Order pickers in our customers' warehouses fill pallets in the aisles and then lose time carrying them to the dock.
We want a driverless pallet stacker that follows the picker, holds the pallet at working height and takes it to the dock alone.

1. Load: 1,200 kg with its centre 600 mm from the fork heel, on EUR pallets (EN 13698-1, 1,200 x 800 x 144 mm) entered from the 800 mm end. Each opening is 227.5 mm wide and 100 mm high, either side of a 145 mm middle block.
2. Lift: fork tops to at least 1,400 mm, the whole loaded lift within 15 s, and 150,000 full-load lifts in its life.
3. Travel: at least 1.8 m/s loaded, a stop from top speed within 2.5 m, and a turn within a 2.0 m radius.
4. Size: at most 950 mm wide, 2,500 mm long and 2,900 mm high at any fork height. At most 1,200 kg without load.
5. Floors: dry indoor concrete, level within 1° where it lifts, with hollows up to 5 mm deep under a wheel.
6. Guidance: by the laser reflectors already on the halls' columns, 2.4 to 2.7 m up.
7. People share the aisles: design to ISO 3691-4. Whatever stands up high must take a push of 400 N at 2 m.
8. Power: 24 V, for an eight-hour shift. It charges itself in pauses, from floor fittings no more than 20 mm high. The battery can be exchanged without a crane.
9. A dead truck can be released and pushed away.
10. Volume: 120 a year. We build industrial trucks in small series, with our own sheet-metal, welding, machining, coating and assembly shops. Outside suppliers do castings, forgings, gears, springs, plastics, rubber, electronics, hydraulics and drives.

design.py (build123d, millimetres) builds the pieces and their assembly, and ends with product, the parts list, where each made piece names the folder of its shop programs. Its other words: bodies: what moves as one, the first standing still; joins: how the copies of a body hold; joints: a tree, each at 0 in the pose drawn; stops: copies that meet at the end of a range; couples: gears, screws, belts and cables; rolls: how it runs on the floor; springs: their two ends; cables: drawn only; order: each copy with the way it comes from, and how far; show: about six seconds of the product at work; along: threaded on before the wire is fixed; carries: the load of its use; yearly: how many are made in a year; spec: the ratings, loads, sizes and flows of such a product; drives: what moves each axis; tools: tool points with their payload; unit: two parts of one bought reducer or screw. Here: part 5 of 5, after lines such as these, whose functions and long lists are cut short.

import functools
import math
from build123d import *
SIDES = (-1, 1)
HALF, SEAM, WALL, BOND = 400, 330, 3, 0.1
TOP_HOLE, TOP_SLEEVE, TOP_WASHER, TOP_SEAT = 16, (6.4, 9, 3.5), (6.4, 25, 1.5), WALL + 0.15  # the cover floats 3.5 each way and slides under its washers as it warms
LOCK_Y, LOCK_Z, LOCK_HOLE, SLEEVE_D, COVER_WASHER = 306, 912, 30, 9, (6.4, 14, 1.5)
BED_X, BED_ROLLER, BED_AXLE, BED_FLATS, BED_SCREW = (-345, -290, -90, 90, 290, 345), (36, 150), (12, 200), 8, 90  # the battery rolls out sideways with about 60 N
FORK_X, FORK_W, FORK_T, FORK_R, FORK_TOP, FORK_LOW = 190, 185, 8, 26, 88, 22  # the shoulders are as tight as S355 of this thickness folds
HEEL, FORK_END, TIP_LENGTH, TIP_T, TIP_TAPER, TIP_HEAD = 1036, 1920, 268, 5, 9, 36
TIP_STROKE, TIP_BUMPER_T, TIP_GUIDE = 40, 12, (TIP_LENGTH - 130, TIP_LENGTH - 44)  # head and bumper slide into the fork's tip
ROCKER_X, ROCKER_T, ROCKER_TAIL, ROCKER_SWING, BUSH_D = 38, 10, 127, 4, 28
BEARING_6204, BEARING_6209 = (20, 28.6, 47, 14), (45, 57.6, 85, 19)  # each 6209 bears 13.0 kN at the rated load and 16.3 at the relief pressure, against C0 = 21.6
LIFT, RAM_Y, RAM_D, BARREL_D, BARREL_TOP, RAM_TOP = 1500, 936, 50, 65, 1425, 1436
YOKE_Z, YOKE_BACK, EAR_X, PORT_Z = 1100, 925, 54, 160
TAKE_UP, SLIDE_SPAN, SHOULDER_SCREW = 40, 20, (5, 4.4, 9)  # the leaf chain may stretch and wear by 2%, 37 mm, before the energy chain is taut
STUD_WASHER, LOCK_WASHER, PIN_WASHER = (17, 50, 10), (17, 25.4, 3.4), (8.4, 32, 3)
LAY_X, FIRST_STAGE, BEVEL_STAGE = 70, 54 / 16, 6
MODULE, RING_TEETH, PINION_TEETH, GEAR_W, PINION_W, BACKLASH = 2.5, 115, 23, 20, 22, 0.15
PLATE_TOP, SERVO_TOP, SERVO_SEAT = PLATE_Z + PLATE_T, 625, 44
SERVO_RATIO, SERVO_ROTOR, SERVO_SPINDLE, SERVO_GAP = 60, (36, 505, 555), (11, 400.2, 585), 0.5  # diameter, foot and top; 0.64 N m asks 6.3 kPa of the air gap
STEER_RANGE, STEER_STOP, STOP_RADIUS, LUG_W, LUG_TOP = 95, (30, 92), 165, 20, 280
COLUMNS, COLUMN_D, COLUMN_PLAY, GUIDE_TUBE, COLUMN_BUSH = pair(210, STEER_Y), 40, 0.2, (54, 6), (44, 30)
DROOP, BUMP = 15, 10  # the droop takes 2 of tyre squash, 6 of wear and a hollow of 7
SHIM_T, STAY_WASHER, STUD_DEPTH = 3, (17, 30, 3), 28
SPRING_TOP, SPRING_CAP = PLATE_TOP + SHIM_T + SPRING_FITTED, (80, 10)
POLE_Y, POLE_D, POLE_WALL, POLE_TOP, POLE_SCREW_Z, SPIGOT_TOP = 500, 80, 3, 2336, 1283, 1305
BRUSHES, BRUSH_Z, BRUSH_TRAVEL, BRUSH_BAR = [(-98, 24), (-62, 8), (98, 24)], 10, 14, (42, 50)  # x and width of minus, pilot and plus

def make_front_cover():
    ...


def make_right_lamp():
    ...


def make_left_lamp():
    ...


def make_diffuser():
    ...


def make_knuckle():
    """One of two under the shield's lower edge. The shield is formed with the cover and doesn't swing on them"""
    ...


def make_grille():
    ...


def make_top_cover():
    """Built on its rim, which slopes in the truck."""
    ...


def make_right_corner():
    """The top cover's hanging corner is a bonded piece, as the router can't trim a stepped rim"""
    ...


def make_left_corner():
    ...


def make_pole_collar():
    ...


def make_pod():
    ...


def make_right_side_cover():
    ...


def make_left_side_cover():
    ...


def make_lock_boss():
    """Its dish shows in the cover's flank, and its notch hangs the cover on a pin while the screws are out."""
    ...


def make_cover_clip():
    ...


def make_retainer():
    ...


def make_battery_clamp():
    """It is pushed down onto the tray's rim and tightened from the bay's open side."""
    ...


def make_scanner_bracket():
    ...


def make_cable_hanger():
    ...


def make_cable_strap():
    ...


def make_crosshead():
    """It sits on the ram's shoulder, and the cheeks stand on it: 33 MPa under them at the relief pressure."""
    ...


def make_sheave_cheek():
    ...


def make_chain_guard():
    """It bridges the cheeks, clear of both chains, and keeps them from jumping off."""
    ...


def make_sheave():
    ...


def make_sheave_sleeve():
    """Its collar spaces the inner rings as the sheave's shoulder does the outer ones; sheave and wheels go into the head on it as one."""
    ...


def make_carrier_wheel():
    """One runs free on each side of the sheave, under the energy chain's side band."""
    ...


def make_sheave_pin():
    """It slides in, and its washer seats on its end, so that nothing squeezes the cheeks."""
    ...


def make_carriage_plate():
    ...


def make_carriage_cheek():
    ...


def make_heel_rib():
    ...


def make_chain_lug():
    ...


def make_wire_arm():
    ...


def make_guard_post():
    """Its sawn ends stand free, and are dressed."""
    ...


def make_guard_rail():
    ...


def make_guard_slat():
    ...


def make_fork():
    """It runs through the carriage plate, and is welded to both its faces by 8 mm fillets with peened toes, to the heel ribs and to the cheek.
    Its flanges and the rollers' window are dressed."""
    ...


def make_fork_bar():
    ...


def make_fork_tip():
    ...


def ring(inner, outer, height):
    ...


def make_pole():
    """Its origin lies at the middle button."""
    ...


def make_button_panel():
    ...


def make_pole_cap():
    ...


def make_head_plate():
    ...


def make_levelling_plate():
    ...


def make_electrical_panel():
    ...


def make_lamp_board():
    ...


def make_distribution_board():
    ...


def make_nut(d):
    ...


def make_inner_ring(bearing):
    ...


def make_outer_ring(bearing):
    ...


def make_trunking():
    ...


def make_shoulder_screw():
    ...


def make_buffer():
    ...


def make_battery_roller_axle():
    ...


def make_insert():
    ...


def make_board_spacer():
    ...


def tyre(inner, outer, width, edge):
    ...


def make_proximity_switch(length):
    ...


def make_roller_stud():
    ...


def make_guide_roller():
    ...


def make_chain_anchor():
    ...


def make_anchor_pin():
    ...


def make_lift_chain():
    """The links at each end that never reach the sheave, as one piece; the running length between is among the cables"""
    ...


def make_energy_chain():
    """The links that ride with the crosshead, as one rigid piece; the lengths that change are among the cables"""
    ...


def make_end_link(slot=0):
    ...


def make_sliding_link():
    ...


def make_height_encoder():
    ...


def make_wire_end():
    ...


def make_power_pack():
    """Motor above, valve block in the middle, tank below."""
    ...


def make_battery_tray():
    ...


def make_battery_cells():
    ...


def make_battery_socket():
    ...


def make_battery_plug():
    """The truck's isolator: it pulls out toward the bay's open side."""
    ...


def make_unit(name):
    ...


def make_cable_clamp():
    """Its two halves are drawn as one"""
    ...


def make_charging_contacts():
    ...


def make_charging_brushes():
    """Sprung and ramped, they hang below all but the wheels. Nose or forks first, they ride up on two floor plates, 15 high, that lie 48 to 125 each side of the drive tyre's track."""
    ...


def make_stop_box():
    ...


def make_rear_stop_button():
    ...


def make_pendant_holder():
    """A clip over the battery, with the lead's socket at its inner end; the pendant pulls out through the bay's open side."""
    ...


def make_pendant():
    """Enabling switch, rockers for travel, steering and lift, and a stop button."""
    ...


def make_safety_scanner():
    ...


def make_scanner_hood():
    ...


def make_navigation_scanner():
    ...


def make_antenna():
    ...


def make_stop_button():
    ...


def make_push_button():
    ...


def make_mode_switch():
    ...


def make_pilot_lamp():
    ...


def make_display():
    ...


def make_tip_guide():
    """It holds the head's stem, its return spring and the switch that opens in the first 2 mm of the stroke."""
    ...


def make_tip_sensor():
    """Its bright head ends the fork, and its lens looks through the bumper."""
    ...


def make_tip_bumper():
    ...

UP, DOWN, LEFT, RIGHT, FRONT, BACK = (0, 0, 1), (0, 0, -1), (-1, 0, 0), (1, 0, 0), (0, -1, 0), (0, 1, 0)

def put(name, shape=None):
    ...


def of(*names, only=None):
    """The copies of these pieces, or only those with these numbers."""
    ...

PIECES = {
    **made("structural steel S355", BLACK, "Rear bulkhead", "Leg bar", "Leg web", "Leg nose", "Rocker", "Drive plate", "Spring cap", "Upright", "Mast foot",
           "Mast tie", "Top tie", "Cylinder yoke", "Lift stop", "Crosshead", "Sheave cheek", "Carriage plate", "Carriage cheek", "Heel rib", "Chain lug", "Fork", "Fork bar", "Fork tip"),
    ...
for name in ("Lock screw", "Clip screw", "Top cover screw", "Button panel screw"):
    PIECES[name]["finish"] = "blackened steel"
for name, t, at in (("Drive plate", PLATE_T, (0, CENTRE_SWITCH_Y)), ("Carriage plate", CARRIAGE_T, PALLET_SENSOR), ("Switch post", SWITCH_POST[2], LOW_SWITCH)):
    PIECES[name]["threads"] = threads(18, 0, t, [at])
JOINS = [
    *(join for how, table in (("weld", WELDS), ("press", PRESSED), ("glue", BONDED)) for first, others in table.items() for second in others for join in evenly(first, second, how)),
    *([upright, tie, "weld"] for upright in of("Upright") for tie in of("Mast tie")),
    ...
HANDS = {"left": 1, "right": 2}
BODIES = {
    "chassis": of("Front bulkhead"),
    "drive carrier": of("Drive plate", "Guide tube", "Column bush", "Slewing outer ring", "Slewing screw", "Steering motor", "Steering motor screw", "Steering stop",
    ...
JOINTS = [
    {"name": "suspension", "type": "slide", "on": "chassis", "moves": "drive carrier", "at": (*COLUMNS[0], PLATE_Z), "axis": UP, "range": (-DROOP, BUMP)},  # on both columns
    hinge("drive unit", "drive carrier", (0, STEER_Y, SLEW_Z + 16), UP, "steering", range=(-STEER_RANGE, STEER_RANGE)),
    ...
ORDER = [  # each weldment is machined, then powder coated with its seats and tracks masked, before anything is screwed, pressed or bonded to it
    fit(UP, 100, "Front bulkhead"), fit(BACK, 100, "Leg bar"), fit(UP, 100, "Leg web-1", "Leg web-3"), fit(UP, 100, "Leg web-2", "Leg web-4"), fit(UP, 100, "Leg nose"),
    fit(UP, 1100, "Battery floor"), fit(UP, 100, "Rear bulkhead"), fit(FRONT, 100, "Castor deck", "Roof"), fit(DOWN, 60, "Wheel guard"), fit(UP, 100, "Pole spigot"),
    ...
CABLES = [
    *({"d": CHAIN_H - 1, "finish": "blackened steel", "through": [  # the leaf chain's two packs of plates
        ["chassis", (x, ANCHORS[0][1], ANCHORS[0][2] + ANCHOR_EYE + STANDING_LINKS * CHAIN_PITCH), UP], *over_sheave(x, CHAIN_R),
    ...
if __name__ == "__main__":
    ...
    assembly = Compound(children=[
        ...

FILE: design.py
        *put("Crosshead", make_crosshead()),  # Crosshead
        *put("Ram screw"),  # Ram screw
        *put("Sheave cheek", make_sheave_cheek()),  # Sheave cheek
        *put("Chain guard", make_chain_guard()),  # Chain guard
        *put("Guard screw"),  # Guard screw
        *put("Sheave", make_sheave()),  # Sheave
        *put("Sheave sleeve", make_sheave_sleeve()),  # Sheave sleeve
        *put("Carrier wheel", make_carrier_wheel()),  # Carrier wheel
        *put("Sheave pin", make_sheave_pin()),  # Sheave pin
        *put("Pin washer", ring(*PIN_WASHER)),  # Pin washer
        *put("Pin screw"),  # Pin screw
        *put("Sheave bearing inner", make_inner_ring(BEARING_6209)),  # Sheave bearing inner
        *put("Sheave bearing outer", make_outer_ring(BEARING_6209)),  # Sheave bearing outer
        *put("Chain anchor", make_chain_anchor()),  # Chain anchor
        *put("Anchor nut", make_nut(16)),  # Anchor nut
        *put("Anchor pin", make_anchor_pin()),  # Anchor pin
        *put("Lift chain", make_lift_chain()),  # Lift chain
        *put("Energy chain", make_energy_chain()),  # Energy chain
        *put("End link", make_end_link()),  # End link
        *put("End link screw"),  # End link screw
        *put("Sliding link", make_sliding_link()),  # Sliding link
        *put("Shoulder screw", make_shoulder_screw()),  # Shoulder screw
        *put("Height encoder", make_height_encoder()),  # Height encoder
        *put("Height encoder screw"),  # Height encoder screw
        *put("Carriage plate", make_carriage_plate()),  # Carriage plate
        *put("Carriage cheek", make_carriage_cheek()),  # Carriage cheek
        *put("Heel rib", make_heel_rib()),  # Heel rib
        *put("Chain lug", make_chain_lug()),  # Chain lug
        *put("Wire arm", make_wire_arm()),  # Wire arm
        *put("Wire end", make_wire_end()),  # Wire end
        *put("Guard post", make_guard_post()),  # Guard post
        *put("Guard rail", make_guard_rail()),  # Guard rail
        *put("Guard slat", make_guard_slat()),  # Guard slat
        *put("Fork", make_fork()),  # Fork
        *put("Fork bar", make_fork_bar()),  # Fork bar
        *put("Trunking", make_trunking()),  # Trunking
        *put("Fork tip", make_fork_tip()),  # Fork tip
        *put("Tip guide", make_tip_guide()),  # Tip guide
        *put("Tip sensor", make_tip_sensor()),  # Tip sensor
        *put("Tip bumper", make_tip_bumper()),  # Tip bumper
        *put("Tip screw"),  # Tip screw
        *put("Roller stud", make_roller_stud()),  # Roller stud
        *put("Guide roller", make_guide_roller()),  # Guide roller
        *put("Stud screw"),  # Stud screw
        *put("Stud washer", ring(*STUD_WASHER)),  # Stud washer
        *put("Pallet sensor", make_proximity_switch(45)),  # Pallet sensor
        *put("Sensor nut", make_nut(18)),  # Sensor nut
        *put("Power pack", make_power_pack()),  # Power pack
        *put("Pack screw"),  # Pack screw
        *put("Battery roller", tyre(BED_AXLE[0] + 0.1, *BED_ROLLER, 2)),  # Battery roller
        *put("Battery roller axle", make_battery_roller_axle()),  # Battery roller axle
        *put("Bed screw"),  # Bed screw
        *put("Battery tray", make_battery_tray()),  # Battery tray
        *put("Battery cells", make_battery_cells()),  # Battery cells
        *put("Retainer", make_retainer()),  # Retainer
        *put("Buffer", make_buffer()),  # Buffer
        *put("Retainer screw"),  # Retainer screw
        *put("Battery clamp", make_battery_clamp()),  # Battery clamp
        *put("Clamp screw"),  # Clamp screw
        *put("Battery socket", make_battery_socket()),  # Battery socket
        *put("Battery plug", make_battery_plug()),  # Battery plug
        *put("Socket screw"),  # Socket screw
        *put("Pendant holder", make_pendant_holder()),  # Pendant holder
        *put("Pendant", make_pendant()),  # Pendant
        *put("Holder screw"),  # Holder screw
        *put("Stop box", make_stop_box()),  # Stop box
        *put("Rear stop button", make_rear_stop_button()),  # Rear stop button
        *put("Stop box screw"),  # Stop box screw
        *put("Charging contacts", make_charging_contacts()),  # Charging contacts
        *put("Charging brushes", make_charging_brushes()),  # Charging brushes
        *put("Contact screw"),  # Contact screw
        *put("Electrical panel", make_electrical_panel()),  # Electrical panel
        *put("Panel screw"),  # Panel screw
        *put("Traction controller", make_unit("Traction controller")),  # Traction controller
        *put("Steering controller", make_unit("Steering controller")),  # Steering controller
        *put("Pump controller", make_unit("Pump controller")),  # Pump controller
        *put("Main fuse", make_unit("Main fuse")),  # Main fuse
        *put("Branch fuse", make_unit("Branch fuse")),  # Branch fuse
        *put("Contactor", make_unit("Contactor")),  # Contactor
        *put("Converter", make_unit("Converter")),  # Converter
        *put("Computer", make_unit("Computer")),  # Computer
        *put("Safety controller", make_unit("Safety controller")),  # Safety controller
        *put("Radio", make_unit("Radio")),  # Radio
        *put("Sounder", make_unit("Sounder")),  # Sounder
        *put("Junction box", make_unit("Junction box")),  # Junction box
        *put("Tilt sensor", make_unit("Tilt sensor")),  # Tilt sensor
        *put("Controller screw"),  # Controller screw
        *put("Fitting screw"),  # Fitting screw
        *put("Distribution board", make_distribution_board()),  # Distribution board
        *put("Board spacer", make_board_spacer()),  # Board spacer
        *put("Board screw"),  # Board screw
        *put("Cable hanger", make_cable_hanger()),  # Cable hanger
        *put("Hanger screw"),  # Hanger screw
        *put("Cable strap", make_cable_strap()),  # Cable strap
        *put("Strap screw"),  # Strap screw
        *put("Cable clamp", make_cable_clamp()),  # Cable clamp
        *put("Cable clamp screw"),  # Cable clamp screw
        *put("Scanner bracket", make_scanner_bracket()),  # Scanner bracket
        *put("Safety scanner", make_safety_scanner()),  # Safety scanner
        *put("Scanner hood", make_scanner_hood()),  # Scanner hood
        *put("Scanner screw"),  # Scanner screw
        *put("Bracket screw"),  # Bracket screw
        *put("Pole", make_pole()),  # Pole
        *put("Pole screw"),  # Pole screw
        *put("Pole cap", make_pole_cap()),  # Pole cap

        *put("Head plate", make_head_plate()),  # Head plate
        *put("Head screw"),  # Head screw
        *put("Levelling plate", make_levelling_plate()),  # Levelling plate
        *put("Levelling screw"),  # Levelling screw
        *put("Levelling nut", make_nut(8)),  # Levelling nut
        *put("Navigation scanner", make_navigation_scanner()),  # Navigation scanner
        *put("Navigation screw"),  # Navigation screw
        *put("Antenna", make_antenna()),  # Antenna
        *put("Antenna nut", make_nut(8)),  # Antenna nut
        *put("Button panel", make_button_panel()),  # Button panel
        *put("Button panel screw"),  # Button panel screw
        *put("Stop button", make_stop_button()),  # Stop button
        *put("Mode switch", make_mode_switch()),  # Mode switch
        *put("Reset button", make_push_button()),  # Reset button
        *put("Push button", make_push_button()),  # Push button
        *put("Button nut", ring(22, 28, 5)),  # Button nut
        *put("Pilot lamp", make_pilot_lamp()),  # Pilot lamp
        *put("Pilot lamp nut", make_nut(6)),  # Pilot lamp nut
        *put("Front cover", make_front_cover()),  # Front cover
        *put("Lock boss", make_lock_boss()),  # Lock boss
        *put("Lock screw"),  # Lock screw
        *put("Cover washer", ring(*COVER_WASHER)),  # Cover washer
        *put("Cover sleeve", ring(6.4, SLEEVE_D, WALL)),  # Cover sleeve
        *put("Cover clip", make_cover_clip()),  # Cover clip
        *put("Clip screw"),  # Clip screw
        *put("Left lamp", make_left_lamp()),  # Left lamp
        *put("Right lamp", make_right_lamp()),  # Right lamp
        *put("Grille", make_grille()),  # Grille
        *put("Knuckle", make_knuckle()),  # Knuckle
        *put("Diffuser", make_diffuser()),  # Diffuser
        *put("Lamp board", make_lamp_board()),  # Lamp board
        *put("Lamp screw"),  # Lamp screw
        *put("Top cover", make_top_cover()),  # Top cover
        *put("Top cover sleeve", ring(*TOP_SLEEVE)),  # Top cover sleeve
        *put("Top cover washer", ring(*TOP_WASHER)),  # Top cover washer
        *put("Top cover screw"),  # Top cover screw
        *put("Left corner", make_left_corner()),  # Left corner
        *put("Right corner", make_right_corner()),  # Right corner
        *put("Pod", make_pod()),  # Pod
        *put("Pole collar", make_pole_collar()),  # Pole collar
        *put("Display", make_display()),  # Display
        *put("Left side cover", make_left_side_cover()),  # Left side cover
        *put("Right side cover", make_right_side_cover()),  # Right side cover
        *put("Insert", make_insert()),  # Insert
        *put("Side cover screw"),  # Side cover screw
    ])


# Sideways, with the sprung drive wheel pushing up, the uphill wheels lift at 10.5 degrees empty, 13.8 with the load lowered and 5.7 (10%) with it at full height.
# The tilt sensor therefore allows more than 200 mm of lift only within 2 degrees of level.
PAYLOAD, LOAD_CENTRE = 1200, 600

product = {
    "name": "Driverless pallet stacker",
    "yearly": 120,
    "pieces": PIECES,
    "bodies": BODIES,
    "joins": JOINS,
    "joints": JOINTS,
    "stops": [
        {"joint": "suspension", "at": -DROOP, "between": ["Guide tube-1", "Castor deck-1"]},
        {"joint": "suspension", "at": BUMP, "between": ["Guide tube-1", "Spring cap-1"]},
        {"joint": "steering", "at": -STEER_RANGE, "between": ["Gearbox-1", "Steering stop-1"]},
        {"joint": "steering", "at": STEER_RANGE, "between": ["Gearbox-1", "Steering stop-2"]},
        {"joint": "lift", "at": 0, "between": ["Carriage cheek-1", "Mast foot-1"]},
        {"joint": "lift", "at": LIFT, "between": ["Guide roller-2", "Lift stop-1"]},
        {"joint": "take-up", "at": 0, "between": ["Sliding link-1", "Shoulder screw-1"]},
        {"joint": "take-up", "at": TAKE_UP, "between": ["Sliding link-1", "Shoulder screw-2"]},
        *({"joint": "brushes", "at": at, "between": ["Charging brushes-1", "Charging contacts-1"]} for at in (0, BRUSH_TRAVEL)),
        *({"joint": f"{hand} tip", "at": at, "between": [f"Tip sensor-{k}", f"Tip guide-{k}"]} for hand, k in HANDS.items() for at in (0, TIP_STROKE)),
        *({"joint": f"{hand} tandem", "at": side * ROCKER_SWING, "between": [f"Rocker-{2 * k}", f"Leg web-{2 * k - (side > 0)}"]} for hand, k in HANDS.items() for side in SIDES),
    ],
    "couples": [
        {"follows": "steering pinion", "drive": "steering", "ratio": -RING_TEETH / PINION_TEETH, "between": ["Pinion-1", "Ring gear-1"]},
        {"follows": "steering rotor", "drive": "steering pinion", "ratio": SERVO_RATIO, "between": ["Steering rotor-1", "Steering shaft-1"], "unit": True},
        {"follows": "layshaft", "drive": "traction", "ratio": -BEVEL_STAGE, "between": ["Layshaft-1", "Output shaft-1"], "unit": True},
        {"follows": "traction rotor", "drive": "layshaft", "ratio": -FIRST_STAGE, "between": ["Input pinion-1", "Layshaft-1"], "unit": True},
        {"follows": "ram", "drive": "lift", "ratio": 0.5, "cable": True},  # the leaf chain, reeved 2:1; it turns the sheave and the mast turns the guide rollers, which have no couples
    ],
    "drives": [
        {"joint": "traction", "by": ["Traction motor-1", "Traction rotor-1"], "rated": 135, "peak": 300, "speed": 1000, "brake": True},  # 7 N m x 20.25 x 0.95; 2 m/s
        {"joint": "steering", "by": ["Steering motor-1", "Steering rotor-1"], "rated": 150, "peak": 300, "speed": 60},  # 0.64 N m x 60 x 5 x 0.85 = 162 at 10.5 A, 309 at the 20 A limit
        {"joint": "lift", "by": ["Lift cylinder-1", "Ram-1"], "rated": 14900, "peak": 16300, "speed": 120, "brake": True},  # 160 and 175 bar x 1,963 mm2 x 0.95 / 2; its brake is the check valve
    ],
    "tools": [{"on": "Fork-1", "at": (0, HEEL + LOAD_CENTRE, FORK_TOP), "payload_kg": PAYLOAD}],
    "rolls": {
        "along": FRONT,
        "wheels": [["traction", "Drive tyre-1"], *([f"{hand} castor wheel", f"Castor wheel-{k}"] for hand, k in HANDS.items()), *([f"load roller {k}", f"Load roller-{k}"] for k in range(1, 5))],
        "driven_by": "traction",
    },
    "springs": [{"copy": f"Drive spring-{k}", "from": ["chassis", (*at, SPRING_TOP)], "to": ["drive carrier", (*at, PLATE_TOP + SHIM_T)]} for k, at in enumerate(COLUMNS, 1)],
    # Rails
    #   B+, 24 V 250 A: battery, 350 A plug, main fuse, contactors 1 and 2 in series, traction controller; steering and pump controllers behind branch fuses of 30 and 150 A.
    #     B- returns to the plug. 35 mm2, thin wall. The truck only creeps while the pump runs, so the rail carries 175 A at most for any length of time.
    #   Charge, 24 V 80 A: floor collector, contactor 3, 100 A fuse. 25 mm2. The contacts are dead until the pilot contact finds the charger.
    #   Key, 24 V 8 A: 10 A control fuse, key switch on the pole, converter and the key inputs of the three motor controllers. 1.5 mm2. With the key off nothing draws current.
    #     The key inputs keep logic and encoders alive with the contactors open, and precharge the capacitors before these close.
    #   Control, 24 V 10 A, of which 4.7 are used: converter to the distribution board, which fuses each user.
    #     Safety branch: controller 8 W, brake 30, three coils 24, scanner 8, sensors and pendant 9; 3.3 A with all on, 66% of its 5 A fuse.
    # Loads
    #   Traction motor, 130 A, 280 A peak: traction controller, leads U, V, W. Temperature sensor and the encoder's first channel: its signal socket.
    #   Steering motor, 10.5 A, held to 20 A by its controller, and its encoder's first channel: steering controller, motor and signal sockets.
    #   Pump motor, 125 A: pump controller, leads M+ and M-. Height encoder, and the lowering valve, which is fed from B+: its signal socket.
    #   Computer, safety controller, lamps and sounder: distribution board. Radio, navigation scanner and display: computer.
    #   CAN runs from the safety controller through the computer to the three motor controllers; by it the computer reads every input below and asks for charging.
    #   Safety controller, inputs: "stop" the pole's buttons, mode and pilot lamp; "scanner"; "forks" the tip and pallet sensors; "speed" and "angle" the second channels of
    #     the traction and steering encoders; "ring" the tooth sensor, which must agree with "angle"; "centre" the centre switch; "height" the low switch; "tilt"; "dock" the
    #     pilot contact; "left edge", "right edge"; "left stop", "right stop" the buttons that face the forks; "pendant"; "mirror 1" to "mirror 3" the contactors' mirror contacts.
    #   Safety controller, outputs: "brake"; "coil 1" and "coil 2" the drives' contactors; "coil 3" the charging contactor, only while 1 and 2 are open.
    # Stops
    #   The safety controller picks the scanner's field by speed and steering angle, and allows only 0.3 m/s forks first, steered past 30 degrees or lifted over 200 mm.
    #   In a tight turn no flank moves sideways faster than 0.15 m/s: laden, with 0.1 s of reaction, it stops in 18 mm of the safety edge's 22.
    #   Forks first, the tip sensors' fans cover the pallet's width from 200 mm out. Muted to enter a pallet or a bay, they allow 0.2 m/s: 36 mm to stop, within the bumpers' stroke.
    #   A trip of the scanner or a tip sensor brakes by the motor along a watched ramp, with the steering alive and the contactors closed.
    #   A stop button, an edge, a bumper, overspeed or a missed ramp drops contactors 1 and 2 and the brake, and the lowering valve shuts.
    #   A mirror contact that doesn't close when its coil drops bars the reset, and sounds the alarm.
    # Recovery
    #   With the key at manual, the pendant drives, steers and lifts at creep speed while its enabling switch is held.
    #   Without power: pull the battery plug, take off the front cover, turn the brake's two release screws home, and push or tow by the mast.
    "cables": CABLES,
    "order": ORDER,
    "show": [
        {"move": {"traction": -400}, "seconds": 1.2},
        {"move": {"lift": LIFT}, "seconds": 2},
        {"move": {"lift": 200}, "seconds": 1.4},
        {"move": {"traction": 200}, "seconds": 1.4},
        {"move": {"steering": 90}, "seconds": 0.8},
        {"move": {"steering": -45}, "seconds": 0.8},
        {"move": {"steering": 0, "lift": 0}, "seconds": 0.6},
    ],
    "carries": [{"on": of("Fork"), "newtons": round(PAYLOAD * 9.81)}],
    "spec": {
        "grams": 900000,
        "size": [2255, 856, 2572],
        "volts": 24,
        "run_hours": 8,
        "flows": [{"of": "hydraulic oil", "bar": 175, "in": (46, RAM_Y, PORT_Z), "out": (0, RAM_Y, PORT_Z + 200), "bore": 8}],  # from the hose to the ram; the valves are in the power pack
        "loads": [
            {"joint": "steering", "newton_metres": 300},
            {"in": "Lift cylinder-1", "bar": 175},
            {"on": "Pole-1", "newtons": 400, "way": BACK, "at": (0, POLE_Y, 2000)},
        ],
    },
}
